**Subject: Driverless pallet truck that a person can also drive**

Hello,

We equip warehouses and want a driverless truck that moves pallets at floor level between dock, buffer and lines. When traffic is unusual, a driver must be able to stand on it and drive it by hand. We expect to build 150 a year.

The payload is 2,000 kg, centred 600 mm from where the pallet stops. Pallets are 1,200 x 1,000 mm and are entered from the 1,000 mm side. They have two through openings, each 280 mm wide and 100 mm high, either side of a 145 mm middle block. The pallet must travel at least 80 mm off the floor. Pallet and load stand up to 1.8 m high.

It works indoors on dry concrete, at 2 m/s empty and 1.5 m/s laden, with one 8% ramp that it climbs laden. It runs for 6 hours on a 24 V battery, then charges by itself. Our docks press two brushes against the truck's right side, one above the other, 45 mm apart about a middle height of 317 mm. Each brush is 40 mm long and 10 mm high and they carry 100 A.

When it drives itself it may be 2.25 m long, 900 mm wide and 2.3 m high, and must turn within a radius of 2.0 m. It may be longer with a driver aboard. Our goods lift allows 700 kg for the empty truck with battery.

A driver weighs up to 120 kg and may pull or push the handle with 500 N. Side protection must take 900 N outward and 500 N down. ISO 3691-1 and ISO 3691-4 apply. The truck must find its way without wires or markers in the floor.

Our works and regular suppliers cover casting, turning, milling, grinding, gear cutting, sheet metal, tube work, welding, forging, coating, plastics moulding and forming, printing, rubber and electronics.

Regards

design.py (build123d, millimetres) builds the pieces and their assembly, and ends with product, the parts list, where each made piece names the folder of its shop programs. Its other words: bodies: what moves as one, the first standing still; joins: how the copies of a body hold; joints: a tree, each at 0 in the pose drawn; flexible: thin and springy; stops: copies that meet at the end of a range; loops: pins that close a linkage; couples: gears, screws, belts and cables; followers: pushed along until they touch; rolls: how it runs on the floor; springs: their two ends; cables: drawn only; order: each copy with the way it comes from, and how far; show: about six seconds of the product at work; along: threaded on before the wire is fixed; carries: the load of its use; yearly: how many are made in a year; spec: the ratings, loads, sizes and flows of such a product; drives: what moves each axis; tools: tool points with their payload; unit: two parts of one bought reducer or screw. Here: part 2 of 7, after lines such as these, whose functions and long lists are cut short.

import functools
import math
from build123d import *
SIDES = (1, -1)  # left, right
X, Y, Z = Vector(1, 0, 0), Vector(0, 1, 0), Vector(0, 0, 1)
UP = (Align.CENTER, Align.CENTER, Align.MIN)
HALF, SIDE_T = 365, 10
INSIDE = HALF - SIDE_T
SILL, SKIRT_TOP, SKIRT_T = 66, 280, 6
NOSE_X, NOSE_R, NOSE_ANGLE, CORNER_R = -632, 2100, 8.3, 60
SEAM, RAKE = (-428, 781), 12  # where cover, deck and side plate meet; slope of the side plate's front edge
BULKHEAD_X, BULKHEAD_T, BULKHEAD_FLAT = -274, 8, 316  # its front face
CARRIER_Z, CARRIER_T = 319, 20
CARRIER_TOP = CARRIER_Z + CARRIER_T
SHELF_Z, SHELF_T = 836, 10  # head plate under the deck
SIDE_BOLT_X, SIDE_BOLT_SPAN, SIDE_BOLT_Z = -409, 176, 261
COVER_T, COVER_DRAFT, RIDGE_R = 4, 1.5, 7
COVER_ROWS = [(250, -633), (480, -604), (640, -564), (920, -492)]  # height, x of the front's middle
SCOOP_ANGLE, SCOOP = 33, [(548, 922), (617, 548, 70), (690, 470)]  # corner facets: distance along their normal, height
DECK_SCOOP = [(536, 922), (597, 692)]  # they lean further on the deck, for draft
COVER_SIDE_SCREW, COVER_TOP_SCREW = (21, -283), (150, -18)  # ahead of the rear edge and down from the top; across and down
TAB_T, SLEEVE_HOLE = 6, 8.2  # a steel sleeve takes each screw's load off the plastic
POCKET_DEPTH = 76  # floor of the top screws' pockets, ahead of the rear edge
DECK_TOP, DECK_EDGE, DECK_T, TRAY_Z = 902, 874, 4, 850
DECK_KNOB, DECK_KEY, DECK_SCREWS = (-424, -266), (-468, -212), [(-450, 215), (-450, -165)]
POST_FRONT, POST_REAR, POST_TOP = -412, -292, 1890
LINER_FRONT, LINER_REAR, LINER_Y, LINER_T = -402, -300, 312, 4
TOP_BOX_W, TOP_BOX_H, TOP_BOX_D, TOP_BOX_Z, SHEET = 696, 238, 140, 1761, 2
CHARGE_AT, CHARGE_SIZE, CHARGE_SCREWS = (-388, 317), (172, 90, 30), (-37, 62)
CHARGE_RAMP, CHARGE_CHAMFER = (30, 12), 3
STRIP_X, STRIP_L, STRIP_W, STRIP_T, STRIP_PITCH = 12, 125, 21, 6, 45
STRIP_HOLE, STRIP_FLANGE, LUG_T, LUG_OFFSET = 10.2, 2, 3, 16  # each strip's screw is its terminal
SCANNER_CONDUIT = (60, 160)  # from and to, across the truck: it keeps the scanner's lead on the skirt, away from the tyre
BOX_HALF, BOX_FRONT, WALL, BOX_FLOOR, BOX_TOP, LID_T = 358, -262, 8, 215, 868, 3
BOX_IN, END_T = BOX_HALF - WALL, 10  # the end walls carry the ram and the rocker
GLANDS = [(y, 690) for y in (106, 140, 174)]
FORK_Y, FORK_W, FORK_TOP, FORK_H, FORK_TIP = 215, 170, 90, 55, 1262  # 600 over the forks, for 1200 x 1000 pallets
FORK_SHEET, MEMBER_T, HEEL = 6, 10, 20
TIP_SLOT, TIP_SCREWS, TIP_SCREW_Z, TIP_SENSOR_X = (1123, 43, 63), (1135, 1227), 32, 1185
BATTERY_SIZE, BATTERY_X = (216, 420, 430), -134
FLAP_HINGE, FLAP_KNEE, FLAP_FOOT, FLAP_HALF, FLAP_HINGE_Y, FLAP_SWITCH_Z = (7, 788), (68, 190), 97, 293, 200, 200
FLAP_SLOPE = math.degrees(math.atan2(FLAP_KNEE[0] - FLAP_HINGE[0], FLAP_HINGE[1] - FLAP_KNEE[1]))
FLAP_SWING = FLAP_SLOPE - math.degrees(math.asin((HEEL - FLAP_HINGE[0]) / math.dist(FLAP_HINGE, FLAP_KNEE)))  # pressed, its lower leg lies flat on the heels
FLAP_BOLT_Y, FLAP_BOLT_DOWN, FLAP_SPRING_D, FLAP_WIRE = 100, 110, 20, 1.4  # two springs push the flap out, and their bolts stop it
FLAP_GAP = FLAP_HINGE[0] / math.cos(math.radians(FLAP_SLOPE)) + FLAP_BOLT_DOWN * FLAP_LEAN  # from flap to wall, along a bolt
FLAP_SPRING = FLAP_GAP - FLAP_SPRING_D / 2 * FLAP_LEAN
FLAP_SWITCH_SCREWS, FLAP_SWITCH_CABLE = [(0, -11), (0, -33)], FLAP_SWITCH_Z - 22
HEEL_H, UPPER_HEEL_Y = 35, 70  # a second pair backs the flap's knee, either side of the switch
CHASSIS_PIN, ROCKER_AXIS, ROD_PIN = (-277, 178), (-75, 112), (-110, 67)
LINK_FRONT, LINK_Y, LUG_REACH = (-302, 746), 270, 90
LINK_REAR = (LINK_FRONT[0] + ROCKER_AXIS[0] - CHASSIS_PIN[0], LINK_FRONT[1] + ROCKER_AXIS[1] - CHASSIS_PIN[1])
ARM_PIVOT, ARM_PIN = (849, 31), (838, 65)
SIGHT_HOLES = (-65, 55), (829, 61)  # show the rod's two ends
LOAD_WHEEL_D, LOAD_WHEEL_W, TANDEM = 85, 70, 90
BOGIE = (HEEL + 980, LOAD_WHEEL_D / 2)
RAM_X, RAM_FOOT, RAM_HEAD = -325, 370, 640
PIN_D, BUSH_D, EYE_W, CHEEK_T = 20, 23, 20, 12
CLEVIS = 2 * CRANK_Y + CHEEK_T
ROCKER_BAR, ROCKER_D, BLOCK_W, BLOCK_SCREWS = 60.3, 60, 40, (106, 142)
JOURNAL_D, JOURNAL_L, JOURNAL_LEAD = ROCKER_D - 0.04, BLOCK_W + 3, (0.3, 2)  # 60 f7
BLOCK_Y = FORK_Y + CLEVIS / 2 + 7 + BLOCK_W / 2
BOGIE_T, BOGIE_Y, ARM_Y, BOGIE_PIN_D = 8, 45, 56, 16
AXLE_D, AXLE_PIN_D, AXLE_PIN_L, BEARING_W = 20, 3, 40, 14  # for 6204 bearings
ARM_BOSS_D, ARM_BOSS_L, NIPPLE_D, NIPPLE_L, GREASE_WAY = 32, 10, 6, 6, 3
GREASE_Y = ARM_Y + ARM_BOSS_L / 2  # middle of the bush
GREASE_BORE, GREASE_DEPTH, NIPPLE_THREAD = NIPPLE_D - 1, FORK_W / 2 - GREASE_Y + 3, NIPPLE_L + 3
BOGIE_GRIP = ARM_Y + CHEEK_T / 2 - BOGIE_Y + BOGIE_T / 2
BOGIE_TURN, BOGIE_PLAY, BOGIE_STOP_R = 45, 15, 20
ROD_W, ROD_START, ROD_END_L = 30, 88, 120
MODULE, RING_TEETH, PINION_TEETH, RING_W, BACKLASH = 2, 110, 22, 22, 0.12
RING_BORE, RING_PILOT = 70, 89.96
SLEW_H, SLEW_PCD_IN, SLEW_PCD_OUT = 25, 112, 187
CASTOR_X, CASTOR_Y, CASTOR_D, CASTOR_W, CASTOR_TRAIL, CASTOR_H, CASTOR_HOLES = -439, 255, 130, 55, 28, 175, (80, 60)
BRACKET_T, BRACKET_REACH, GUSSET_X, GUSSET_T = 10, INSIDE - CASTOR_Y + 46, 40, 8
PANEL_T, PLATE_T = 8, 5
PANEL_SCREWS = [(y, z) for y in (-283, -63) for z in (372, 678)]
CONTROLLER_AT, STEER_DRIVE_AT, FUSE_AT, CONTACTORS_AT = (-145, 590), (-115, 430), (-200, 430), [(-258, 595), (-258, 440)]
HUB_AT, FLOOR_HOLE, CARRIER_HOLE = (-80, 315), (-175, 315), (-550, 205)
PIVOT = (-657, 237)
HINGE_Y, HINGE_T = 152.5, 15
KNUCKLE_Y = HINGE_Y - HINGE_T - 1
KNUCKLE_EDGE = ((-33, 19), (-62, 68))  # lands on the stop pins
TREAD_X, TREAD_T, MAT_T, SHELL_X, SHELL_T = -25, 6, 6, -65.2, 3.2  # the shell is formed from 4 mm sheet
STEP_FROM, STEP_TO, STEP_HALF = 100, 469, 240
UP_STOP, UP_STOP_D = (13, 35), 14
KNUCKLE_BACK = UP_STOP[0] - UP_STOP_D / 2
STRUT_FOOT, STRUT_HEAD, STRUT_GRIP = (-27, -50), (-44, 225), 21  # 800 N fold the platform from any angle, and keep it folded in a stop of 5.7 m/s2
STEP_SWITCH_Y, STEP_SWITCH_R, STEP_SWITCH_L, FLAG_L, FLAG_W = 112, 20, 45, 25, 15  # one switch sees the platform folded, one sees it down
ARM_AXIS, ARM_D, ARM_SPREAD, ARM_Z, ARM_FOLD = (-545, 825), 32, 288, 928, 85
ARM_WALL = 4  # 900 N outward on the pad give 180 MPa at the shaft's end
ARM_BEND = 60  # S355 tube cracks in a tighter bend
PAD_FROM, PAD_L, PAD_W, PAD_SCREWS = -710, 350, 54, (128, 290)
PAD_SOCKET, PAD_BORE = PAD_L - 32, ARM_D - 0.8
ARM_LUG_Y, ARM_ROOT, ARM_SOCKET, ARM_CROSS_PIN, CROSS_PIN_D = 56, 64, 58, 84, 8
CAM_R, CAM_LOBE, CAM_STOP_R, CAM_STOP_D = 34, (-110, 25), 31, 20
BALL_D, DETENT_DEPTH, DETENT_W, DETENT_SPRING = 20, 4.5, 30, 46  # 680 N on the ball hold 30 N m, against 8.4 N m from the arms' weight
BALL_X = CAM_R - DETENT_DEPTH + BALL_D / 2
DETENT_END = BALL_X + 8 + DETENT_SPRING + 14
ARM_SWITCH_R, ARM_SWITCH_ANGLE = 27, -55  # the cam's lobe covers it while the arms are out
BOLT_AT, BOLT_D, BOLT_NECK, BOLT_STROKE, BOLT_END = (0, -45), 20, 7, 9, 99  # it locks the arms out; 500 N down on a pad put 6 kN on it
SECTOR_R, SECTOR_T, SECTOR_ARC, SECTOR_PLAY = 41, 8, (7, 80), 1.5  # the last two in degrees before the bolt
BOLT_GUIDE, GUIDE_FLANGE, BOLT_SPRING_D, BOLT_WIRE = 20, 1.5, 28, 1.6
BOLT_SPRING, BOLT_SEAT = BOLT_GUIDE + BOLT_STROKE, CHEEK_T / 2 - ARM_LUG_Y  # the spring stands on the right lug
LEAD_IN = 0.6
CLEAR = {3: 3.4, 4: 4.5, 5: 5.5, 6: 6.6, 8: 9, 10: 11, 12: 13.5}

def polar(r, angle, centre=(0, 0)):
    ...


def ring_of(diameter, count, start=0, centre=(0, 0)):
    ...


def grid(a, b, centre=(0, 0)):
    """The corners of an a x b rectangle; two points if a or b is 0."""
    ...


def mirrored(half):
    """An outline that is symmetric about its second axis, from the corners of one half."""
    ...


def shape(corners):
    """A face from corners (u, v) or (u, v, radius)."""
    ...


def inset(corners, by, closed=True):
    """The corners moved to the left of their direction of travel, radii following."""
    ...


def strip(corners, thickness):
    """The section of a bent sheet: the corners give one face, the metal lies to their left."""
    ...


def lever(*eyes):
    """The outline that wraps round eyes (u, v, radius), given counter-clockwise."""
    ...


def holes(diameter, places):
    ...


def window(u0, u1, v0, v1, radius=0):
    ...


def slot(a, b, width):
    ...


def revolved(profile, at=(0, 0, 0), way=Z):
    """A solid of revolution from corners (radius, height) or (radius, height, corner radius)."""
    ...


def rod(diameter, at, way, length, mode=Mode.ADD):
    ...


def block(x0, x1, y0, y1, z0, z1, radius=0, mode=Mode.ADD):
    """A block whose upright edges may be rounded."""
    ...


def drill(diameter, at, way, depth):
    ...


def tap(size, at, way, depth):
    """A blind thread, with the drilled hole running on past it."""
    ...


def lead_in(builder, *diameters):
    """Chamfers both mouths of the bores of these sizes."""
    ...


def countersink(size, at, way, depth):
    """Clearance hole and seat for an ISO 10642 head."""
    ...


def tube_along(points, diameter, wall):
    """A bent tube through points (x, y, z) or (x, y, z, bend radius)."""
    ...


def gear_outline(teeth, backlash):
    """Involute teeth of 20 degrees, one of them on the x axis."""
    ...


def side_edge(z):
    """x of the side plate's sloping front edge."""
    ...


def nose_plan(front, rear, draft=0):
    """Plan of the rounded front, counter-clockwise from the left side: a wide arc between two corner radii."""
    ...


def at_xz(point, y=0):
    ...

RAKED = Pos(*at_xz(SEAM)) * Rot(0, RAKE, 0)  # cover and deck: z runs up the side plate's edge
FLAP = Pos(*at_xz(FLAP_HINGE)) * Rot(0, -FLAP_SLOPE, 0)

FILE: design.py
def make_charging_block():
    """Insulates the two contact strips. x runs along the truck, y up, z outward."""
    long, high, thick = CHARGE_SIZE
    with BuildPart() as body:
        Box(long, high, thick, align=UP)
        chamfer(body.faces().sort_by(Axis.Z)[-1].edges().sort_by(Axis.X)[1:], CHARGE_CHAMFER)
        with BuildSketch(Plane.XZ):
            add(shape([(-long / 2, thick - CHARGE_RAMP[1]), (CHARGE_RAMP[0] - long / 2, thick), (-long / 2, thick)]))  # leads the dock's brushes on
        extrude(amount=high, both=True, mode=Mode.SUBTRACT)
        with BuildSketch(Plane.XY.offset(thick)):
            with Locations(*grid(0, STRIP_PITCH, (STRIP_X, 0))):
                RectangleRounded(STRIP_L + 0.6, STRIP_W + 0.6, 3.5)
        extrude(amount=1 - STRIP_T, mode=Mode.SUBTRACT)
        with Locations(*[(x, 0, thick) for x in CHARGE_SCREWS]):
            CounterBoreHole(SLEEVE_HOLE / 2, 5.5, 10)
        with Locations(*[(x, y, thick) for x, y in grid(0, STRIP_PITCH, (STRIP_X, 0))]):
            Hole(STRIP_HOLE / 2)
    return body.part


def make_contact_strip():
    with BuildPart() as contact:
        with BuildSketch():
            RectangleRounded(STRIP_L, STRIP_W, 4)
        extrude(amount=STRIP_T)
        countersink(6, (0, 0, STRIP_T), -Z, STRIP_T)
    return contact.part


def make_castor_bracket():
    """Serves both sides, so it has two sets of castor holes. y = 0 lies on the side plate."""
    thick, reach = BRACKET_T, INSIDE - CASTOR_Y
    with BuildPart() as bracket:
        with BuildSketch(Plane.YZ):
            add(strip([(-BRACKET_REACH, CASTOR_H), (0, CASTOR_H, 22), (0, SIDE_BOLT_Z + 18)], thick))
        extrude(amount=SIDE_BOLT_SPAN / 2 + 15, both=True)
        with BuildSketch(Plane.XY.offset(CASTOR_H)):
            for s in SIDES:
                add(shape([(s * 84, -BRACKET_REACH - 1), (s * 110, -BRACKET_REACH - 1), (s * 110, -50), (s * 84, -76)]))
            for s in SIDES:
                with Locations(*grid(*CASTOR_HOLES, (s * (SIDE_BOLT_X - CASTOR_X), -reach))):
                    Circle(4)
        extrude(amount=thick, mode=Mode.SUBTRACT)
        for x, z in grid(SIDE_BOLT_SPAN, 0, (0, SIDE_BOLT_Z)):
            drill(10, (x, 0, z), -Y, thick)
    return bracket.part


def make_castor_gusset():
    """Two stand in each bracket and bear under the carrier, over the castor's whole trail, so the side bolts only keep the bracket in its place."""
    foot, middle, half, shoulder = CASTOR_H + BRACKET_T, CASTOR_Y - INSIDE, CASTOR_TRAIL + 8, SIDE_BOLT_Z + 14
    with BuildPart() as gusset:
        with BuildSketch(Plane.YZ):
            add(shape([(-BRACKET_T, shoulder), (middle + half, shoulder, 10), (middle + half, CARRIER_Z), (middle - half, CARRIER_Z), (middle - half, foot), (-BRACKET_T - 14, foot), (-BRACKET_T, foot + 14)]))
        extrude(amount=GUSSET_T / 2, both=True)
    return gusset.part


def make_controller_panel():
    """Heat plate for the power electronics. x runs across the truck, y up."""
    with BuildPart() as panel:
        with BuildSketch():
            add(shape([(-295, 360, 6), (-51, 360, 6), (-51, 690, 6), (-295, 690, 6)]))
            holes(CLEAR[6], PANEL_SCREWS)
            holes(5, grid(120, 150, CONTROLLER_AT) + grid(0, 106, STEER_DRIVE_AT) + grid(0, 90, FUSE_AT) + [p for at in CONTACTORS_AT for p in grid(0, 84, at)])
        extrude(amount=PANEL_T)
    return panel.part


# ---------------------------------------------------------------- covers

def softened(form, radius, chosen, least=35):
    """The form with its chosen ridges rounded."""
    sides, ridges = {}, []
    for face in form.faces():
        for edge in face.edges():
            sides.setdefault(edge, []).append(face.normal_at(edge @ 0.5))
    for edge, (a, *others) in sides.items():
        if others and chosen(edge) and a.get_angle(others[0]) > least and not form.is_inside(edge @ 0.5 + (a - others[0]) * 0.3):
            ridges.append(edge)
    return form.fillet(radius, ridges)


def scoop(line, wall, side):
    """What the corner facet takes away."""
    normal = Vector(-math.cos(math.radians(SCOOP_ANGLE)), side * math.sin(math.radians(SCOOP_ANGLE)), 0)
    line = inset(line, -wall, False)
    across = Plane(origin=(0, 0, 0), x_dir=normal, z_dir=normal.cross(Z))
    return Solid.extrude(across.offset(-500) * shape([*line, (760, line[-1][1]), (760, line[0][1])]), across.z_dir * 1000)


@functools.cache
def front_form(wall):
    """The solid that cover and deck are skins of, wall inside their outer face."""
    sections = []
    for z, front in COVER_ROWS:
        plan = inset(nose_plan(front, (side_edge(z), -240), COVER_DRAFT), wall, False)
        sections.append(Pos(0, 0, z) * shape(plan).outer_wire())
    return Solid.make_loft(sections).cut(*(scoop(SCOOP, wall, s) for s in SIDES))


def cover_form(wall):
    """The cover's form in its own frame, with the pockets of the top screws."""
    pockets = []
    for s in SIDES:
        rims = [Plane.YZ.offset(x) * Pos(s * COVER_TOP_SCREW[0], COVER_TOP_SCREW[1] + 30) * shape([(u * (w + 0.8 * wall), v * (w + 30 + 0.8 * wall), 6 + 0.8 * wall) for u, v in ((-1, -1), (1, -1), (1, 1), (-1, 1))]).outer_wire()
                for x, w in ((wall - POCKET_DEPTH, 14), (wall - POCKET_DEPTH - 30, 21))]
        pockets.append(Solid.make_loft(rims, True))
    form = softened(front_form(wall).solid(), 2 * RIDGE_R - wall, lambda e: SKIRT_TOP < e.center().Z < DECK_TOP and e.center().X < POST_FRONT, 20)
    form = (RAKED.inverse() * form).cut(*pockets).solid()
    return softened(form, RIDGE_R - wall, lambda e: abs(abs(e.center().Y) - COVER_TOP_SCREW[0]) < 30 and abs(e.center().Z) < 80)


COVER_NOTCH = (BOLT_END + 2, 752, 20)  # behind the arms' cowl: half width, sill and corner
COVER_TRIM = mirrored([(400, SKIRT_TOP + 1), (400, 850), (COVER_NOTCH[0], 850), COVER_NOTCH])  # seen from the front


def cover_screws():
    """Head and outward direction of the cover's screws, in its own frame: two at the sides, two at the top."""
    lean = math.radians(COVER_DRAFT) / math.cos(math.radians(RAKE))
    sides = [(Vector(-COVER_SIDE_SCREW[0], s * (HALF - COVER_SIDE_SCREW[0] * math.tan(lean)), COVER_SIDE_SCREW[1]), Vector(-math.sin(lean), s * math.cos(lean), 0)) for s in SIDES]
    return sides + [(Vector(-POCKET_DEPTH, s * COVER_TOP_SCREW[0], COVER_TOP_SCREW[1]), -X) for s in SIDES]


def make_front_cover():
    with BuildPart() as cover:
        add(cover_form(0))
        add(cover_form(COVER_T), mode=Mode.SUBTRACT)
        block(-200, -1, -400, 400, -600, -0.5, mode=Mode.INTERSECT)
        add(RAKED.inverse() * Solid.extrude(Plane.YZ.offset(-700) * shape(COVER_TRIM), X * 400), mode=Mode.INTERSECT)
        for at, way in cover_screws():
            drill(SLEEVE_HOLE, at + way * 2, -way, COVER_T + 4)
    return cover.part


DECK_REAR, DECK_HOLE = 134, (74, 100)  # in its own frame; place and size of the tiller's hole
DECK_TRIM = [(x, y, *r) for y, x, *r in mirrored([(LINER_Y - 2, DECK_REAR), (LINER_Y - 2, -1, 12), (400, -1), (400, -150), (80, -150), (80, -63, 15)])]


def deck_form(wall):
    """The deck's form: a crowned top, with a tray sunk into each front corner."""
    crown = inset([(400, DECK_EDGE - 10), (95, DECK_TOP, 300), (-95, DECK_TOP, 300), (-400, DECK_EDGE - 10)], wall, False)
    brow = inset([(-230, DECK_TOP + 10), (-345, DECK_TOP + 10, 60), (-560, DECK_EDGE - 28)], wall, False)
    form = front_form(wall).cut(*(scoop(DECK_SCOOP, wall, s) for s in SIDES)) & Solid.extrude(Plane.YZ.offset(-700) * shape([*crown, (-400, 700), (400, 700)]), X * 500)
    form = form & Solid.extrude(Plane.YZ.offset(-700) * shape(mirrored([(INSIDE + 1.5 - wall, 720), (INSIDE - 9 - wall, 920)])), X * 500)
    form = form & Solid.extrude(Plane.XZ.offset(-400) * shape([*brow, (-560, 700), (-230, 700)]), Y * -800)
    for s in SIDES:
        tray = [(-392, 132, 30), (-392, 322, 30), (-620, 322), (-620, 132)]
        rims = [Pos(0, 0, z) * shape([(x, s * y, *r) for x, y, *r in inset(tray, -grow - 0.64 * wall)]).outer_wire() for z, grow in ((TRAY_Z - wall, 0), (TRAY_Z - wall + 60, 28))]
        form = form.cut(Solid.make_loft(rims, True))
    return softened((RAKED.inverse() * form).solid(), RIDGE_R - wall, lambda e: e.bounding_box().min.Z > 10 and e.center().X < 100)


def make_deck():
    with BuildPart() as deck:
        add(deck_form(0))
        add(deck_form(DECK_T), mode=Mode.SUBTRACT)
        with BuildSketch(Plane.XY.offset(0.5)):
            add(shape(DECK_TRIM))
            holes(DECK_HOLE[1], [(DECK_HOLE[0], 0)])
        extrude(amount=200, mode=Mode.INTERSECT)
        for size, places in ((23, [DECK_KNOB, DECK_KEY]), (SLEEVE_HOLE, DECK_SCREWS)):
            for x, y in places:
                add(RAKED.inverse() * Solid.make_cylinder(size / 2, DECK_T + 2, Plane((x, y, TRAY_Z - DECK_T - 1))), mode=Mode.SUBTRACT)
    return deck.part


# ---------------------------------------------------------------- load frame

LID_LINE = [(LID_T, BOX_TOP - 25, 6), (-110, BOX_TOP, 450), (BOX_FRONT, BOX_TOP)]
LID_SCREWS, LID_LIP_Z = 280, BOX_TOP - 44
LID_TRAY_Y, LID_TRAY_W, LID_TRAY_ENDS, LID_TRAY_LAP = 195, 210, (30, 38), 8  # the ends lie so far behind the start and the end of the lid's curve
FORK_UNDER = FORK_TOP - FORK_SHEET
MEMBER_Y = (FORK_W - MEMBER_T) / 2
CONDUIT_D = 8
CONDUIT_Y, CONDUIT_Z = FORK_Y - MEMBER_Y + (MEMBER_T + CONDUIT_D) / 2, FORK_UNDER - CONDUIT_D / 2
BOGIE_STOP = polar(BOGIE_STOP_R, 180 + BOGIE_TURN / 2, BOGIE)


def box_side(side):
    with BuildPart() as plate:
        with BuildSketch(Plane.XZ):
            add(shape([(0, BOX_TOP - 25), *LID_LINE[1:], (BOX_FRONT, SILL + 2, 4), (-115, SILL + 2, 10), (-87, 36, 10), (-19, 36, 10), (0, 55)]))
            holes(17, SIGHT_HOLES[:1])
            holes(7, [(-105, 103), (-127, 111)])
            if side > 0:
                with Locations((-110, 663)):
                    Ellipse(48, 22, mode=Mode.SUBTRACT)  # shows the battery's gauge
        extrude(amount=WALL / 2, both=True)
    return plate.part


def make_left_box_side():
    return box_side(1)


def make_right_box_side():
    return box_side(-1)


def make_fork_face():
    """The battery box's rear wall."""
    out, inner = FORK_Y + FORK_W / 2, FORK_Y - FORK_W / 2
    with BuildPart() as wall:
        with BuildSketch(Plane.YZ):
            add(shape(mirrored([(inner, SILL + 2), (inner, FORK_TOP), (out, FORK_TOP), (out, SILL + 2), (BOX_IN, SILL + 2), (BOX_IN, BOX_TOP - 33)])))
            holes(CLEAR[12], [(s * BLOCK_Y, z) for s in SIDES for z in BLOCK_SCREWS])
            holes(4, [p for s in SIDES for p in grid(40, 0, (s * FLAP_HINGE_Y, FLAP_HINGE[1] + 17))] + grid(2 * LID_SCREWS, 0, (0, LID_LIP_Z)))
            holes(10, grid(2 * FLAP_BOLT_Y, 0, (0, (FLAP * Pos(-FLAP_GAP, 0, -FLAP_BOLT_DOWN)).position.Z - 0.5)) + [(0, FLAP_SWITCH_CABLE)])
            holes(4, [(y, FLAP_SWITCH_Z + z) for y, z in FLAP_SWITCH_SCREWS])
        extrude(amount=-END_T)
    return wall.part


def make_box_front():
    with BuildPart() as wall:
        with BuildSketch(Plane.YZ):
            add(shape(mirrored([(BOX_IN, BOX_FLOOR), (BOX_IN, BOX_TOP - LID_T)])))
            for s in SIDES:
                window(s * LINK_Y - 13, s * LINK_Y + 13, 620, 775, 6)  # the upper links swing in these
            holes(20, GLANDS)
        extrude(amount=END_T)
        for s in SIDES:
            tap(4, (END_T / 2, s * LID_SCREWS, BOX_TOP - LID_T), -Z, 10)
    return wall.part


def make_box_floor():
    with BuildPart() as floor:
        with BuildSketch():
            add(shape([(BOX_FRONT + END_T, -BOX_IN), (-END_T, -BOX_IN), (-END_T, BOX_IN), (BOX_FRONT + END_T, BOX_IN)]))
            holes(6, grid(150, BATTERY_SIZE[1] + 30, (BATTERY_X, 0)))
            holes(30, [FLOOR_HOLE])
            holes(4, grid(96, 0, HUB_AT))
        extrude(amount=WALL)
    return floor.part


def tray_room(lap):
    """What a tray's window takes out of the lid, and lap more all round; its ends stand square to the sheet."""
    (x0, z0, _), (x1, z1, r), _ = LID_LINE
    slope = math.degrees(math.atan2(z1 - z0, x0 - x1))
    centre = (x1 - r * math.tan(math.radians(slope / 2)), z1 - r)
    front = [polar(r + d, 90 - math.degrees((LID_TRAY_ENDS[0] - lap) / r), centre) for d in (-10, 10)]
    rear = [polar(LID_TRAY_ENDS[1] + lap, -slope, polar(r + d, 90 - slope, centre)) for d in (10, -10)]
    return Solid.extrude(Plane.XZ.offset(LID_TRAY_W / 2 + lap) * shape(front + rear), Y * (LID_TRAY_W + 2 * lap))


def make_lid_tray():
    """Welded under a window of the lid."""
    with BuildPart() as tray:
        with BuildSketch(Plane.XZ):
            add(strip(inset([LID_LINE[0][:2], *LID_LINE[1:]], LID_T, False), SHEET))
        extrude(amount=LID_TRAY_W, both=True)
        add(tray_room(LID_TRAY_LAP), mode=Mode.INTERSECT)
    return tray.part


def make_box_lid():
    with BuildPart() as lid:
        with BuildSketch(Plane.XZ):
            add(strip([(LID_T, LID_LIP_Z - 9), *LID_LINE], LID_T))
        extrude(amount=BOX_IN - 1, both=True)
        block(-215, -185, -60, 60, BOX_TOP - 10, BOX_TOP + 1, 14, Mode.SUBTRACT)  # hand hole
        for s in SIDES:
            add(Pos(0, s * LID_TRAY_Y, 0) * tray_room(0), mode=Mode.SUBTRACT)
            drill(CLEAR[4], (BOX_FRONT + END_T / 2, s * LID_SCREWS, BOX_TOP), -Z, LID_T)
            drill(CLEAR[4], (LID_T, s * LID_SCREWS, LID_LIP_Z), -X, LID_T)
    return lid.part


def fork_member(root):
    """One of a fork's two long members; root is the upstand that is welded into the battery box."""
    under, end = FORK_TOP - FORK_H, FORK_TIP - 6
    with BuildPart() as member:
        with BuildSketch(Plane.XZ):
            add(shape([(-END_T, FORK_UNDER), (-END_T, BOX_FLOOR), (root, BOX_FLOOR), (root, under, 15), (680, under, 150), (774, 14, 150), (951, 14, 150), (1001, 22, 150),
                       (end - 16, 22), (end - 16, TIP_SLOT[1]), (TIP_SLOT[0], TIP_SLOT[1], 3), (TIP_SLOT[0], TIP_SLOT[2], 3), (end, TIP_SLOT[2]), (end, FORK_UNDER)]))
            holes(PIN_D, [ARM_PIVOT])
            holes(21, SIGHT_HOLES[1:])
            holes(CLEAR[5], [(x, TIP_SCREW_Z) for x in TIP_SCREWS])
            holes(7, [(1025, 66), (634, 66)])
            if root < SIGHT_HOLES[0][0]:
                holes(17, SIGHT_HOLES[:1])
        extrude(amount=MEMBER_T / 2, both=True)
        drill(5, at_xz(ARM_PIVOT), -Z, ARM_PIVOT[1])  # set screw
        lead_in(member, PIN_D)
    return member.part


def make_outer_member():
    return fork_member(-130)


def make_inner_member():
    return fork_member(-42)


def make_fork_top():
    with BuildPart() as top:
        with BuildSketch():
            add(shape([(-END_T, -FORK_W / 2), (FORK_TIP, -FORK_W / 2, 14), (FORK_TIP, FORK_W / 2, 14), (-END_T, FORK_W / 2)]))
            window(BOGIE[0] - 88, BOGIE[0] + 88, -45, 45, 14)
            for s in SIDES:
                window(ARM_PIN[0] - 24, ARM_PIN[0] + 46, s * ARM_Y - 8, s * ARM_Y + 8, 4)  # the wheel arm's ears rise into these
        extrude(amount=-FORK_SHEET)
        for x, y in grid(100, 100, (TIP_SENSOR_X, 0)):
            countersink(4, (x, y, 0), -Z, FORK_SHEET)
    return top.part


def make_conduit(length=TIP_SLOT[0] - 43):
    """Keeps the tip sensor's cable in the fork's upper corner, clear of rod and wheels. The cable's plug is wired on once it is drawn through."""
    with BuildPart() as tube:
        rod(CONDUIT_D, (0, 0, 0), X, length)
        drill(CONDUIT_D - 2, (0, 0, 0), X, FORK_TIP)
    return tube.part


def make_scanner_conduit():
    return make_conduit(SCANNER_CONDUIT[1] - SCANNER_CONDUIT[0])


def make_tip_nose():
    """Closes the fork's end above the sensor's slot."""
    with BuildPart() as nose:
        block(-5, 0, MEMBER_T / 2 - MEMBER_Y, MEMBER_Y - MEMBER_T / 2, TIP_SLOT[2], FORK_UNDER)
    return nose.part


GUARD_T, GUARD_H = 5, 20
GUARD_Y = MEMBER_Y - (MEMBER_T + GUARD_T) / 2
GUARD_PATH = [(x, y, TIP_SCREW_Z, *r) for y, x, *r in mirrored([(-GUARD_Y, TIP_SCREWS[0] - 12), (-GUARD_Y, FORK_TIP - GUARD_T / 2, 12)])]


def make_tip_guard():
    """A hoop of flat bar under the sensor's slot."""
    with BuildPart() as guard:
        with BuildSketch(Plane.XY.offset(TIP_SCREW_Z)):
            add(strip(inset([(x, y, *r) for x, y, _, *r in GUARD_PATH], -GUARD_T / 2, False), GUARD_T))
        extrude(amount=GUARD_H / 2, both=True)
        for x in TIP_SCREWS:
            drill(5, (x, -FORK_W / 2, TIP_SCREW_Z), Y, FORK_W)
    return guard.part


def make_heel():
    """The pallet stops here."""
    with BuildPart() as heel:
        Box(HEEL, 80, HEEL_H, align=(Align.MIN, Align.CENTER, Align.MIN))
    return heel.part


def make_lift_bracket():
    """One of the two cheeks that the ram's eye is pinned between."""
    with BuildPart() as bracket:
        with BuildSketch(Plane.XZ):
            add(shape([(BOX_FRONT, 390), (BOX_FRONT, RAM_HEAD + 55), (RAM_X - 26, RAM_HEAD + 32, 26), (RAM_X - 26, RAM_HEAD - 22, 20), (BOX_FRONT - 24, RAM_HEAD - 48, 20), (BOX_FRONT - 12, 390)]))
            holes(PIN_D, [(RAM_X, RAM_HEAD)])
        extrude(amount=CHEEK_T / 2, both=True)
        lead_in(bracket, PIN_D)
    return bracket.part


def make_flap():
    """The pallet pushes it in. It hangs from its hinge at the origin."""
    knee, foot = (FLAP_KNEE[0] - FLAP_HINGE[0], FLAP_KNEE[1] - FLAP_HINGE[1]), FLAP_FOOT - FLAP_HINGE[1]
    lean = Rot(0, -FLAP_SLOPE, 0)
    with BuildPart() as flap:
        with BuildSketch(Plane.XZ):
            add(strip([polar(8, FLAP_SLOPE - 90), (*knee, 4), (knee[0] + (knee[1] - foot) * math.tan(math.radians(FLAP_SWING)), foot)], SHEET))
        extrude(amount=FLAP_HALF, both=True)
        for s in SIDES:
            for y, z in grid(40, 0, (s * FLAP_HINGE_Y, -19)):
                drill(CLEAR[4], (lean * Pos(0, y, z)).position, (lean * Pos(X)).position, SHEET)
            drill(CLEAR[6], (lean * Pos(0, s * FLAP_BOLT_Y, -FLAP_BOLT_DOWN)).position, (lean * Pos(X)).position, SHEET)
    return flap.part


def make_flap_spring():
    with BuildPart() as spring:
        rod(FLAP_SPRING_D, (0, 0, 0), Z, FLAP_SPRING)
        drill(FLAP_SPRING_D - 2 * FLAP_WIRE, (0, 0, 0), Z, FLAP_SPRING)
    return spring.part


# ---------------------------------------------------------------- lift linkage

def make_rocker_shaft():
    """Its journals are ground once the cranks are welded on. The rated load gives 85 MPa at the welds."""
    r, end, (taper, lead) = JOURNAL_D / 2, BLOCK_Y + BLOCK_W / 2, JOURNAL_LEAD
    half = [(ROCKER_BAR / 2, end - JOURNAL_L), (r, end - JOURNAL_L), (r, end - lead), (r - taper, end), (0, end)]
    with BuildPart() as shaft:
        add(revolved([(a, -b) for a, b in reversed(half)] + half, way=Y))
    return shaft.part


def make_bell_crank():
    with BuildPart() as crank:
        with BuildSketch(Plane.XZ):
            add(lever((*CHASSIS_PIN, 24), (*ROCKER_AXIS, 44)))
            add(lever((*ROCKER_AXIS, 43), (*ROD_PIN, 20)))
            holes(ROCKER_BAR + 0.4, [ROCKER_AXIS])
            holes(PIN_D, [CHASSIS_PIN, ROD_PIN])
        extrude(amount=CHEEK_T / 2, both=True)
        lead_in(crank, PIN_D)
    return crank.part


def make_rocker_block():
    with BuildPart() as bearing:
        block(ROCKER_AXIS[0] - 48, -END_T, -BLOCK_W / 2, BLOCK_W / 2, ROCKER_AXIS[1] - 44, ROCKER_AXIS[1] + 46)
        drill(ROCKER_D + 5, at_xz(ROCKER_AXIS, -BLOCK_W / 2), Y, BLOCK_W)
        for z in BLOCK_SCREWS:
            tap(12, (-END_T, 0, z), -X, 23)
    return bearing.part


def turned_ring(bore, outside, length):
    with BuildPart() as ring:
        add(revolved([(bore / 2, 0), (outside / 2, 0), (outside / 2, length), (bore / 2, length)]))
    return ring.part


def make_thrust_ring():
    return turned_ring(ROCKER_BAR + 0.3, 69, 6.5)


def make_rocker_lug():
    """Hangs under the carrier; the rocker is pinned to it."""
    x, z = CHASSIS_PIN
    with BuildPart() as lug:
        with BuildSketch(Plane.XZ):
            add(shape([(BULKHEAD_X - 3, CARRIER_Z), (x - 75, CARRIER_Z), (x - 24, z + 30, 40), (x - 24, z - 24, 22), (x + 24, z - 24, 22), (x + 24, z + 12, 20), (BULKHEAD_X - 3, z + 40, 10)]))
            holes(BUSH_D, [CHASSIS_PIN])
        extrude(amount=EYE_W / 2, both=True)
        lead_in(lug, BUSH_D)
    return lug.part


def clevis_cheek(reach):
    """A welded cheek with its pin at the origin and its root at z = -reach."""
    with BuildPart() as cheek:
        with BuildSketch(Plane.XZ):
            add(shape([(-24, -reach), (24, -reach), (22, 22, 21), (-22, 22, 21)]))
            holes(PIN_D, [(0, 0)])
        extrude(amount=CHEEK_T / 2, both=True)
        lead_in(cheek, PIN_D)
    return cheek.part


def make_link_cheek():
    return clevis_cheek(LUG_REACH)


def make_cylinder_cheek():
    return clevis_cheek(RAM_FOOT - CARRIER_TOP)


def make_upper_link():
    with BuildPart() as link:
        with BuildSketch(Plane.XZ):
            add(lever((*LINK_FRONT, 21), (*LINK_REAR, 21)))
            holes(BUSH_D, [LINK_FRONT, LINK_REAR])
        extrude(amount=EYE_W / 2, both=True)
        lead_in(link, BUSH_D)
    return link.part


CLIPS = {8: (7.6, 0.8, 0.9), 16: (15.2, 1, 1.1), 20: (19, 1.2, 1.3), 25: (23.9, 1.2, 1.3)}  # DIN 471: groove, ring, groove's width


def headed_pin(size, grip):
    """A clevis pin with its head's underside on z = 0, and a groove for a DIN 471 circlip beyond the grip."""
    r, (groove, _, wide), head = size / 2 - 0.02, CLIPS[size], size / 2 + (2.5 if size > 8 else 2)
    far = -grip - 0.3 - wide
    with BuildPart() as pin:
        add(revolved([(0, 3), (head - 0.5, 3), (head, 2.5), (head, 0), (r, 0), (r, far + wide), (groove / 2, far + wide), (groove / 2, far), (r, far), (r, far - 1.7), (r - 0.8, far - 2.5), (0, far - 2.5)]))
    return pin.part


def make_link_pin():
    return headed_pin(PIN_D, CLEVIS)


def make_arm_pin():
    return headed_pin(PIN_D, 2 * ARM_Y + CHEEK_T)


def make_bogie_pin():
    """Its head is shut in between the bogie plate and the wheels."""
    return headed_pin(BOGIE_PIN_D, BOGIE_GRIP)


def make_pivot_pin():
    """Flush with the fork's sides; a set screw in each member keeps it. A nipple in each end greases one bush, through a hole that stands upright, across the load."""
    r, end = PIN_D / 2 - 0.02, FORK_W / 2
    half = [(r, end - 1), (r - 1, end), (0, end)]
    with BuildPart() as pin:
        add(revolved([(a, -b) for a, b in reversed(half)] + half))
        for s in SIDES:
            add(revolved([(0, 0), (GREASE_BORE / 2, 0), (GREASE_BORE / 2, GREASE_DEPTH), (0, GREASE_DEPTH + 0.3 * GREASE_BORE)], (0, 0, s * end), Z * -s), mode=Mode.SUBTRACT)
            drill(NIPPLE_D, (0, 0, s * end), Z * -s, NIPPLE_THREAD)
            drill(GREASE_WAY, (0, 0, s * GREASE_Y), Y, PIN_D)
    return pin.part


ROD_LENGTH = math.dist(ROD_PIN, ARM_PIN)
ROD = Pos(*at_xz(ROD_PIN)) * Rot(0, -math.degrees(math.atan2(ARM_PIN[1] - ROD_PIN[1], ARM_PIN[0] - ROD_PIN[0])), 0)


def make_push_rod():
    with BuildPart() as bar:
        block(ROD_START, ROD_LENGTH - 15, -ROD_W / 2, ROD_W / 2, -ROD_W / 2, ROD_W / 2)
        tap(20, (ROD_START, 0, 0), X, 42)
    return bar.part


def make_rod_head():
    with BuildPart() as head:
        Box(30, 2 * ARM_Y - CHEEK_T - 2, 30)
        drill(BUSH_D, (0, -ARM_Y, 0), Y, 2 * ARM_Y)
        lead_in(head, BUSH_D)
    return head.part


def make_wheel_arm():
    with BuildPart() as arm:
        with BuildSketch(Plane.XZ):
            add(lever((*ARM_PIVOT, 20), (*BOGIE, 18), (*ARM_PIN, 18)))
            holes(BUSH_D, [ARM_PIVOT])
            holes(PIN_D, [ARM_PIN])
            holes(BOGIE_PIN_D, [BOGIE])
            holes(AXLE_D + 1, [(BOGIE[0] - TANDEM / 2, BOGIE[1])])  # the axle goes in through it
            holes(6, [BOGIE_STOP])
        extrude(amount=CHEEK_T / 2, both=True)
        lead_in(arm, BUSH_D, PIN_D, BOGIE_PIN_D, 6)
    return arm.part


def make_arm_boss():
    """Welded on the wheel arm's pivot eye and reamed with it, it backs the bush over 22."""
    return turned_ring(BUSH_D, ARM_BOSS_D, ARM_BOSS_L)


def make_arm_bridge():
    with BuildPart() as bridge:
        Box(CHEEK_T, 2 * ARM_Y - CHEEK_T, 40)
    return bridge.part


def make_arm_bush():
    """Its collar centres the wheel arm in the fork. It is greased, and the rated load gives 40 MPa."""
    seat, r = CHEEK_T + ARM_BOSS_L, BUSH_D / 2 + 0.015
    collar = MEMBER_Y - MEMBER_T / 2 - ARM_Y + CHEEK_T / 2 - seat - 0.5
    with BuildPart() as bush:
        add(revolved([(PIN_D / 2 + 0.01, -seat), (r - 0.4, -seat), (r, 0.4 - seat), (r, 0), (14, 0), (14, collar), (PIN_D / 2 + 0.01, collar)]))
    return bush.part


def make_bogie_plate():
    """y = 0 is its inner face."""
    with BuildPart() as plate:
        with BuildSketch(Plane.XZ):
            SlotCenterToCenter(TANDEM, 44)
            holes(BOGIE_PIN_D, [(0, 0)])
            holes(AXLE_D, grid(TANDEM, 0))
            sweep_half = BOGIE_TURN / 2 + BOGIE_PLAY - math.degrees(0.3 / BOGIE_STOP_R)
            for middle in (0, 180):  # a pin in the wheel arm keeps the bogie from turning over
                SlotArc(Edge.make_three_point_arc(*(polar(BOGIE_STOP_R, middle + k * sweep_half) for k in (-1, 0, 1))), 6.6, mode=Mode.SUBTRACT)
        extrude(amount=-BOGIE_T)
        lead_in(plate, BOGIE_PIN_D, AXLE_D)
        for s in SIDES:
            drill(AXLE_PIN_D, (s * TANDEM / 2, BOGIE_T / 2, -AXLE_PIN_L), Z, 2 * AXLE_PIN_L)
    return plate.part


def make_axle_spacer():
    return turned_ring(AXLE_D + 0.1, 28, BOGIE_Y - (BOGIE_T + LOAD_WHEEL_W) / 2 - 0.1)


def make_wheel_spacer():
    """Stands between the bearings' inner rings."""
    return turned_ring(AXLE_D + 0.1, 26, LOAD_WHEEL_W - 2 * BEARING_W)


def make_wheel_axle():
    """20 g6. It lies in reamed holes through both bogie plates, at 15 MPa under the rated load; a spring pin at each end keeps it there."""
    r, end = AXLE_D / 2 - 0.01, BOGIE_Y + BOGIE_T / 2
    half = [(r, end - LEAD_IN), (r - LEAD_IN, end), (0, end)]
    with BuildPart() as axle:
        add(revolved([(a, -b) for a, b in reversed(half)] + half))
        for s in SIDES:
            drill(AXLE_PIN_D, (0, -AXLE_D, s * BOGIE_Y), Y, 2 * AXLE_D)
    return axle.part


# ---------------------------------------------------------------- steering gears

def make_ring_gear():
    with BuildPart() as gear:
        extrude(gear_outline(RING_TEETH, BACKLASH), amount=RING_W, dir=Z)
        add(revolved([(0, RING_W), (RING_PILOT / 2, RING_W), (RING_PILOT / 2, RING_W + 3.4), (RING_PILOT / 2 - 0.6, RING_W + 4), (0, RING_W + 4)]))  # pilots in the slewing bearing
        drill(RING_BORE, (0, 0, 0), Z, RING_W + 4)
        for x, y in ring_of(SLEW_PCD_IN, 8, 22.5):
            drill(CLEAR[8], (x, y, 0), Z, RING_W)
    return gear.part


def make_steering_pinion():
    with BuildPart() as pinion:
        extrude(gear_outline(PINION_TEETH, BACKLASH), amount=RING_W + 2, dir=Z)
        drill(16, (0, 0, 0), Z, RING_W + 2)
        block(0, 10.3, -2.5, 2.5, 0, RING_W + 2, mode=Mode.SUBTRACT)  # DIN 6885 keyway, 5 wide
    return pinion.part


# ---------------------------------------------------------------- platform

def down_stop():
    """Centre of the 20 mm pins that the lowered platform lands on."""
    (a, b), (c, d) = KNUCKLE_EDGE
    way = Vector(b - d, c - a).normalized()
    centre = Vector(-b, a) + way * 22 + Z.cross(way) * 10
    return (centre.X, centre.Y)


def make_hinge_cheek():
    back = NOSE_X + (HINGE_Y - HINGE_T / 2) ** 2 / (2 * NOSE_R) - PIVOT[0] - 0.05
    with BuildPart() as cheek:
        with BuildSketch(Plane.XZ):
            add(shape([(back, 42.5), (-12, 51, 25), (-48, 0, 30), (-48, -62, 15), (-26, -84, 10), (back, -84)]))
            holes(PIN_D, [(0, 0), down_stop()])
            holes(6, [(0, -24)])
        extrude(amount=HINGE_T / 2, both=True)
        lead_in(cheek, PIN_D)
    return cheek.part


def make_hinge_floor():
    y = HINGE_Y - HINGE_T / 2
    with BuildPart() as floor:
        with BuildSketch(Plane.XY.offset(-84)):
            add(shape([(-41, -y + 24), (-24, -y + 24), (-24, -y), (24, -y), (24, y), (-24, y), (-24, y - 24), (-41, y - 24)]))
        extrude(amount=8)
    return floor.part


def make_hinge_guard():
    with BuildPart() as guard:
        with BuildSketch(Plane.YZ.offset(-41)):
            add(shape(mirrored([(119, -76), (119, -11), (23, -11), (23, -66, 4)])))
        extrude(amount=6)
    return guard.part


def make_up_stop():
    with BuildPart() as bar:
        rod(UP_STOP_D, (0, HINGE_T / 2 - HINGE_Y, 0), Y, 2 * HINGE_Y - HINGE_T)
    return bar.part


def strut_lug(*root):
    with BuildPart() as lug:
        with BuildSketch(Plane.XZ):
            add(shape([*root, (11, 10, 9), (-11, 10, 9)]))
            holes(8, [(0, 0)])
        extrude(amount=3, both=True)
        lead_in(lug, 8)
    return lug.part


def make_strut_foot_lug():
    """Its root stands behind the hinge guard."""
    reach = STRUT_FOOT[1] + 76
    return strut_lug((-11, -6), (-6, -11), (-6, -reach), (18, -reach))


def make_strut_head_lug():
    reach = TREAD_X - TREAD_T - STRUT_HEAD[0]
    return strut_lug((-11, -reach), (11, -reach))


def make_strut_pin():
    return headed_pin(8, STRUT_GRIP)


def make_knuckle():
    """Hinge arm and rib under the tread in one."""
    under, edge = TREAD_X - TREAD_T, KNUCKLE_BACK
    with BuildPart() as knuckle:
        with BuildSketch(Plane.XZ):
            add(shape([(edge, 0), (edge, 48, 12), (under, STEP_FROM - 2, 6), (under, STEP_TO - 50), (SHELL_X + SHELL_T, STEP_TO - 70), KNUCKLE_EDGE[1], KNUCKLE_EDGE[0], (KNUCKLE_EDGE[0][0], -edge), (-14, -14)]))
            Circle(20)
            holes(BUSH_D, [(0, 0)])
        extrude(amount=HINGE_T / 2, both=True)
        lead_in(knuckle, BUSH_D)
    return knuckle.part


def make_switch_flag():
    """Two stand on the left knuckle, a quarter turn apart; each comes face on to its switch."""
    with BuildPart() as flag:
        Box(KNUCKLE_BACK, FLAG_L, FLAG_W, align=(Align.MIN, Align.MAX, Align.CENTER))
    return flag.part


def make_knuckle_tie():
    with BuildPart() as tie:
        block(SHELL_X + SHELL_T - 5, SHELL_X + SHELL_T, -KNUCKLE_Y - 2, KNUCKLE_Y + 2, KNUCKLE_EDGE[1][1] + 2, STEP_FROM - 1)
        block(-80, 0, -12, 12, 0, KNUCKLE_EDGE[1][1] + 20, mode=Mode.SUBTRACT)  # clears the gas spring
    return tie.part


def step_outline(by, start=STEP_FROM - 16):
    """The platform's outline (y, z), by inside its rim."""
    return inset([(-STEP_HALF, start, 40), (STEP_HALF, start, 40), (STEP_HALF, STEP_TO - 18, 72), (0, STEP_TO + 5, 1200), (-STEP_HALF, STEP_TO - 18, 72)], by)


def make_tread():
    with BuildPart() as tread:
        with BuildSketch(Plane.YZ.offset(TREAD_X)):
            add(shape(step_outline(5, STEP_FROM - 3)))
            window(-14, 14, STEP_FROM - 20, STRUT_HEAD[1] - 40, 8)  # room for the gas spring
        extrude(amount=-TREAD_T)
    return tread.part


MAT_SLOTS = [grid(2 * STEP_HALF - 64, 0, (0, STEP_FROM + 28 + 22 * k)) for k in range(14)]


def make_mat():
    with BuildPart() as mat:
        with BuildSketch(Plane.YZ.offset(TREAD_X)):
            add(shape(step_outline(6, STEP_FROM - 3)))
            for a, b in MAT_SLOTS:
                slot(a, b, MAT_T)
        extrude(amount=MAT_T)
    return mat.part


SHELL_R, SHELL_DRAFT = 24, 4

def shell_form(wall):
    """The platform's underside: a rounded rim and a raised panel that fades out."""
    back = SHELL_X + wall
    rims = []
    arc = [polar(SHELL_R - wall, 270 - SHELL_DRAFT - (90 - SHELL_DRAFT) * k / 6, (SHELL_X + SHELL_R, SHELL_R + 0.5)) for k in range(7)]
    for x, by in [polar(26, -SHELL_DRAFT, arc[0]), *arc]:
        line = step_outline(by)
        rims.append(Plane.YZ.offset(x) * shape([(y, STEP_FROM - 16 + wall - 0.06 * (x - TREAD_X), *r) for y, z, *r in line[:2]] + line[2:]).outer_wire())
    panel = [Plane.XY.offset(z) * shape([(back + 3, -half - 8), (back - rise, -half), (back - rise, half), (back + 3, half + 8)]).outer_wire()
             for z, half, rise in ((STEP_FROM - 8, 96 - 0.45 * wall, 6), (STEP_TO - 80, 122 - 0.2 * wall, -0.6))]
    return Solid.make_loft(rims[:2], True).fuse(Solid.make_loft(rims[1:]), Solid.make_loft(panel, True))


def make_platform_shell():
    with BuildPart() as shell:
        add(shell_form(0))
        add(shell_form(SHELL_T), mode=Mode.SUBTRACT)
        block(-100, TREAD_X, -300, 300, STEP_FROM, 600, mode=Mode.INTERSECT)
    return shell.part


def make_platform_shaft():
    with BuildPart() as shaft:
        rod(PIN_D, (0, -HINGE_Y - HINGE_T / 2, 0), Y, 2 * HINGE_Y + HINGE_T)
    return shaft.part


def make_shaft_flag():
    with BuildPart() as flag:
        with BuildSketch(Plane.XZ):
            add(lever((0, 0, 15), (0, -24, 9)))
            holes(12.5, [(0, 0)])  # plug weld
            holes(CLEAR[6], [(0, -24)])
        extrude(amount=-5)
    return flag.part


# ---------------------------------------------------------------- side arms

CAM_STOP = math.degrees(math.asin(CAM_STOP_D / 2 / CAM_STOP_R))
CAM_STOPS = [polar(CAM_STOP_R, CAM_LOBE[0] - CAM_STOP), polar(CAM_STOP_R, CAM_LOBE[1] + ARM_FOLD + CAM_STOP)]
CAM_PIN_ANGLE = (CAM_LOBE[0] + CAM_LOBE[1]) / 2 + 90
ARM_PATH = [(0, ARM_ROOT, 0), (0, 266, 0, ARM_BEND), (-108, ARM_SPREAD, ARM_Z - ARM_AXIS[1], ARM_BEND), (PAD_FROM - ARM_AXIS[0] - PAD_SOCKET + 2, ARM_SPREAD, ARM_Z - ARM_AXIS[1])]
COWL_SCREW = (12, 29)
BOLT_CLIPS = [BOLT_SEAT - CHEEK_T - CLIPS[BOLT_D][1], BOLT_SEAT + BOLT_SPRING + GUIDE_FLANGE]  # one stops the bolt, the spring pushes on the other


def make_arm_lug():
    under = SHELF_Z - ARM_AXIS[1]
    with BuildPart() as lug:
        with BuildSketch(Plane.XZ):
            add(shape([(110, under), (42, under), (42, 44), (-36, 41, 16), (-36, -41, 16), (50, -41, 10), (110, under - 14)]))
            add(lever((*BOLT_AT, 18), (0, 0, 35)))
            holes(28, [(0, 0)])
            holes(BOLT_D, [BOLT_AT])
            holes(CAM_STOP_D, CAM_STOPS)
            holes(5, [COWL_SCREW])
            holes(12, [polar(ARM_SWITCH_R, ARM_SWITCH_ANGLE)])
        extrude(amount=CHEEK_T / 2, both=True)
        lead_in(lug, CAM_STOP_D)
    return lug.part


def make_detent_block():
    """Guides ball and spring; a screw plug closes it."""
    with BuildPart() as guide:
        block(CAM_R + 1.5, DETENT_END, -DETENT_W / 2, DETENT_W / 2, -DETENT_W / 2, DETENT_W / 2)
        drill(BALL_D + 0.5, (CAM_R, 0, 0), X, DETENT_END)
        drill(22, (DETENT_END, 0, 0), -X, 17)
    return guide.part


def make_detent_spring():
    with BuildPart() as spring:
        add(revolved([(6, 0), (10, 0), (10, DETENT_SPRING), (6, DETENT_SPRING)]))
    return spring.part


def make_arm_shaft():
    r, end = 12.47, ARM_CROSS_PIN + 36
    with BuildPart() as shaft:
        add(revolved([(0, -end), (r - 1, -end), (r, 1 - end), (r, end - 1), (r - 1, end), (0, end)], way=Y))
        for s in SIDES:
            drill(CROSS_PIN_D, (0, s * ARM_CROSS_PIN, -15), Z, 30)
        drill(6, at_xz(polar(15, CAM_PIN_ANGLE)), at_xz(polar(-1, CAM_PIN_ANGLE)), 30)
    return shaft.part


def make_arm_cam():
    """Two notches for the ball: arms out, arms down. The lobe's ends meet the stop pins."""
    apex = BALL_X - BALL_D / math.sqrt(2)
    with BuildPart() as cam:
        with BuildSketch(Plane.XZ):
            Circle(CAM_R)
            add(shape([(0, 0), *(polar(60, CAM_LOBE[1] + (360 + CAM_LOBE[0] - CAM_LOBE[1]) * k / 4) for k in range(5))]), mode=Mode.SUBTRACT)
            Circle(20)
            for angle in (0, -ARM_FOLD):
                add(Rot(0, 0, angle) * shape([(apex, 0, 6), (apex + 12, -12), (apex + 12, 12)]), mode=Mode.SUBTRACT)
            holes(25, [(0, 0)])
        extrude(amount=CHEEK_T / 2, both=True)
        drill(6, at_xz(polar(21, CAM_PIN_ANGLE)), at_xz(polar(-1, CAM_PIN_ANGLE)), 42)
        lead_in(cam, 25)
    return cam.part


def make_lock_sector():
    """Welded on the left arm's root. With the arms out its hollow end lies before the bolt; as they fold it runs through the bolt's neck and keeps the bolt in."""
    with BuildPart() as sector:
        with BuildSketch(Plane.XZ):
            add(shape([(0, 0), *(polar(2 * SECTOR_R, 270 - angle) for angle in SECTOR_ARC)]))
            Circle(SECTOR_R, mode=Mode.INTERSECT)
            Circle(ARM_D / 2 + 6)
            holes(BOLT_D, [polar(-BOLT_AT[1], 270 - SECTOR_PLAY)])
            holes(ARM_D + 0.3, [(0, 0)])
        extrude(amount=-SECTOR_T)
    return sector.part


def make_lock_bolt():
    """Slides in both lugs. A thumb on its left end brings the neck under the sector; when the arms are raised it springs back by itself."""
    r, (groove, thick, wide), tail, neck = BOLT_D / 2 - 0.04, CLIPS[BOLT_D], BOLT_CLIPS[0] - 3, ARM_ROOT + SECTOR_T
    grooves = [(groove / 2, y - (wide - thick) / 2, wide) for y in BOLT_CLIPS] + [(BOLT_NECK / 2, neck, BOLT_STROKE + 1)]
    with BuildPart() as bolt:
        add(revolved([(0, tail), (r - 0.8, tail), (r, tail + 0.8), *(p for root, y, w in grooves for p in ((r, y), (root, y), (root, y + w), (r, y + w))),
                      (r, BOLT_END - 1), (r - 1, BOLT_END), (0, BOLT_END)], way=Y))
    return bolt.part


def make_lock_spring():
    return turned_ring(BOLT_SPRING_D - 2 * BOLT_WIRE, BOLT_SPRING_D, BOLT_SPRING)


def side_arm(side):
    with BuildPart() as arm:
        add(tube_along([(p[0], side * p[1], *p[2:]) for p in ARM_PATH], ARM_D, ARM_WALL))
        drill(25, (0, side * ARM_ROOT, 0), Y * side, ARM_SOCKET)  # reamed for the shaft
        drill(CROSS_PIN_D, (0, side * ARM_CROSS_PIN, -ARM_D), Z, 2 * ARM_D)
        for x in PAD_SCREWS:
            drill(3, (PAD_FROM - ARM_AXIS[0] - x, side * ARM_SPREAD - ARM_D, ARM_PATH[-1][2]), Y, 2 * ARM_D)
    return arm.part


def make_left_arm():
    return side_arm(1)


def make_right_arm():
    return side_arm(-1)
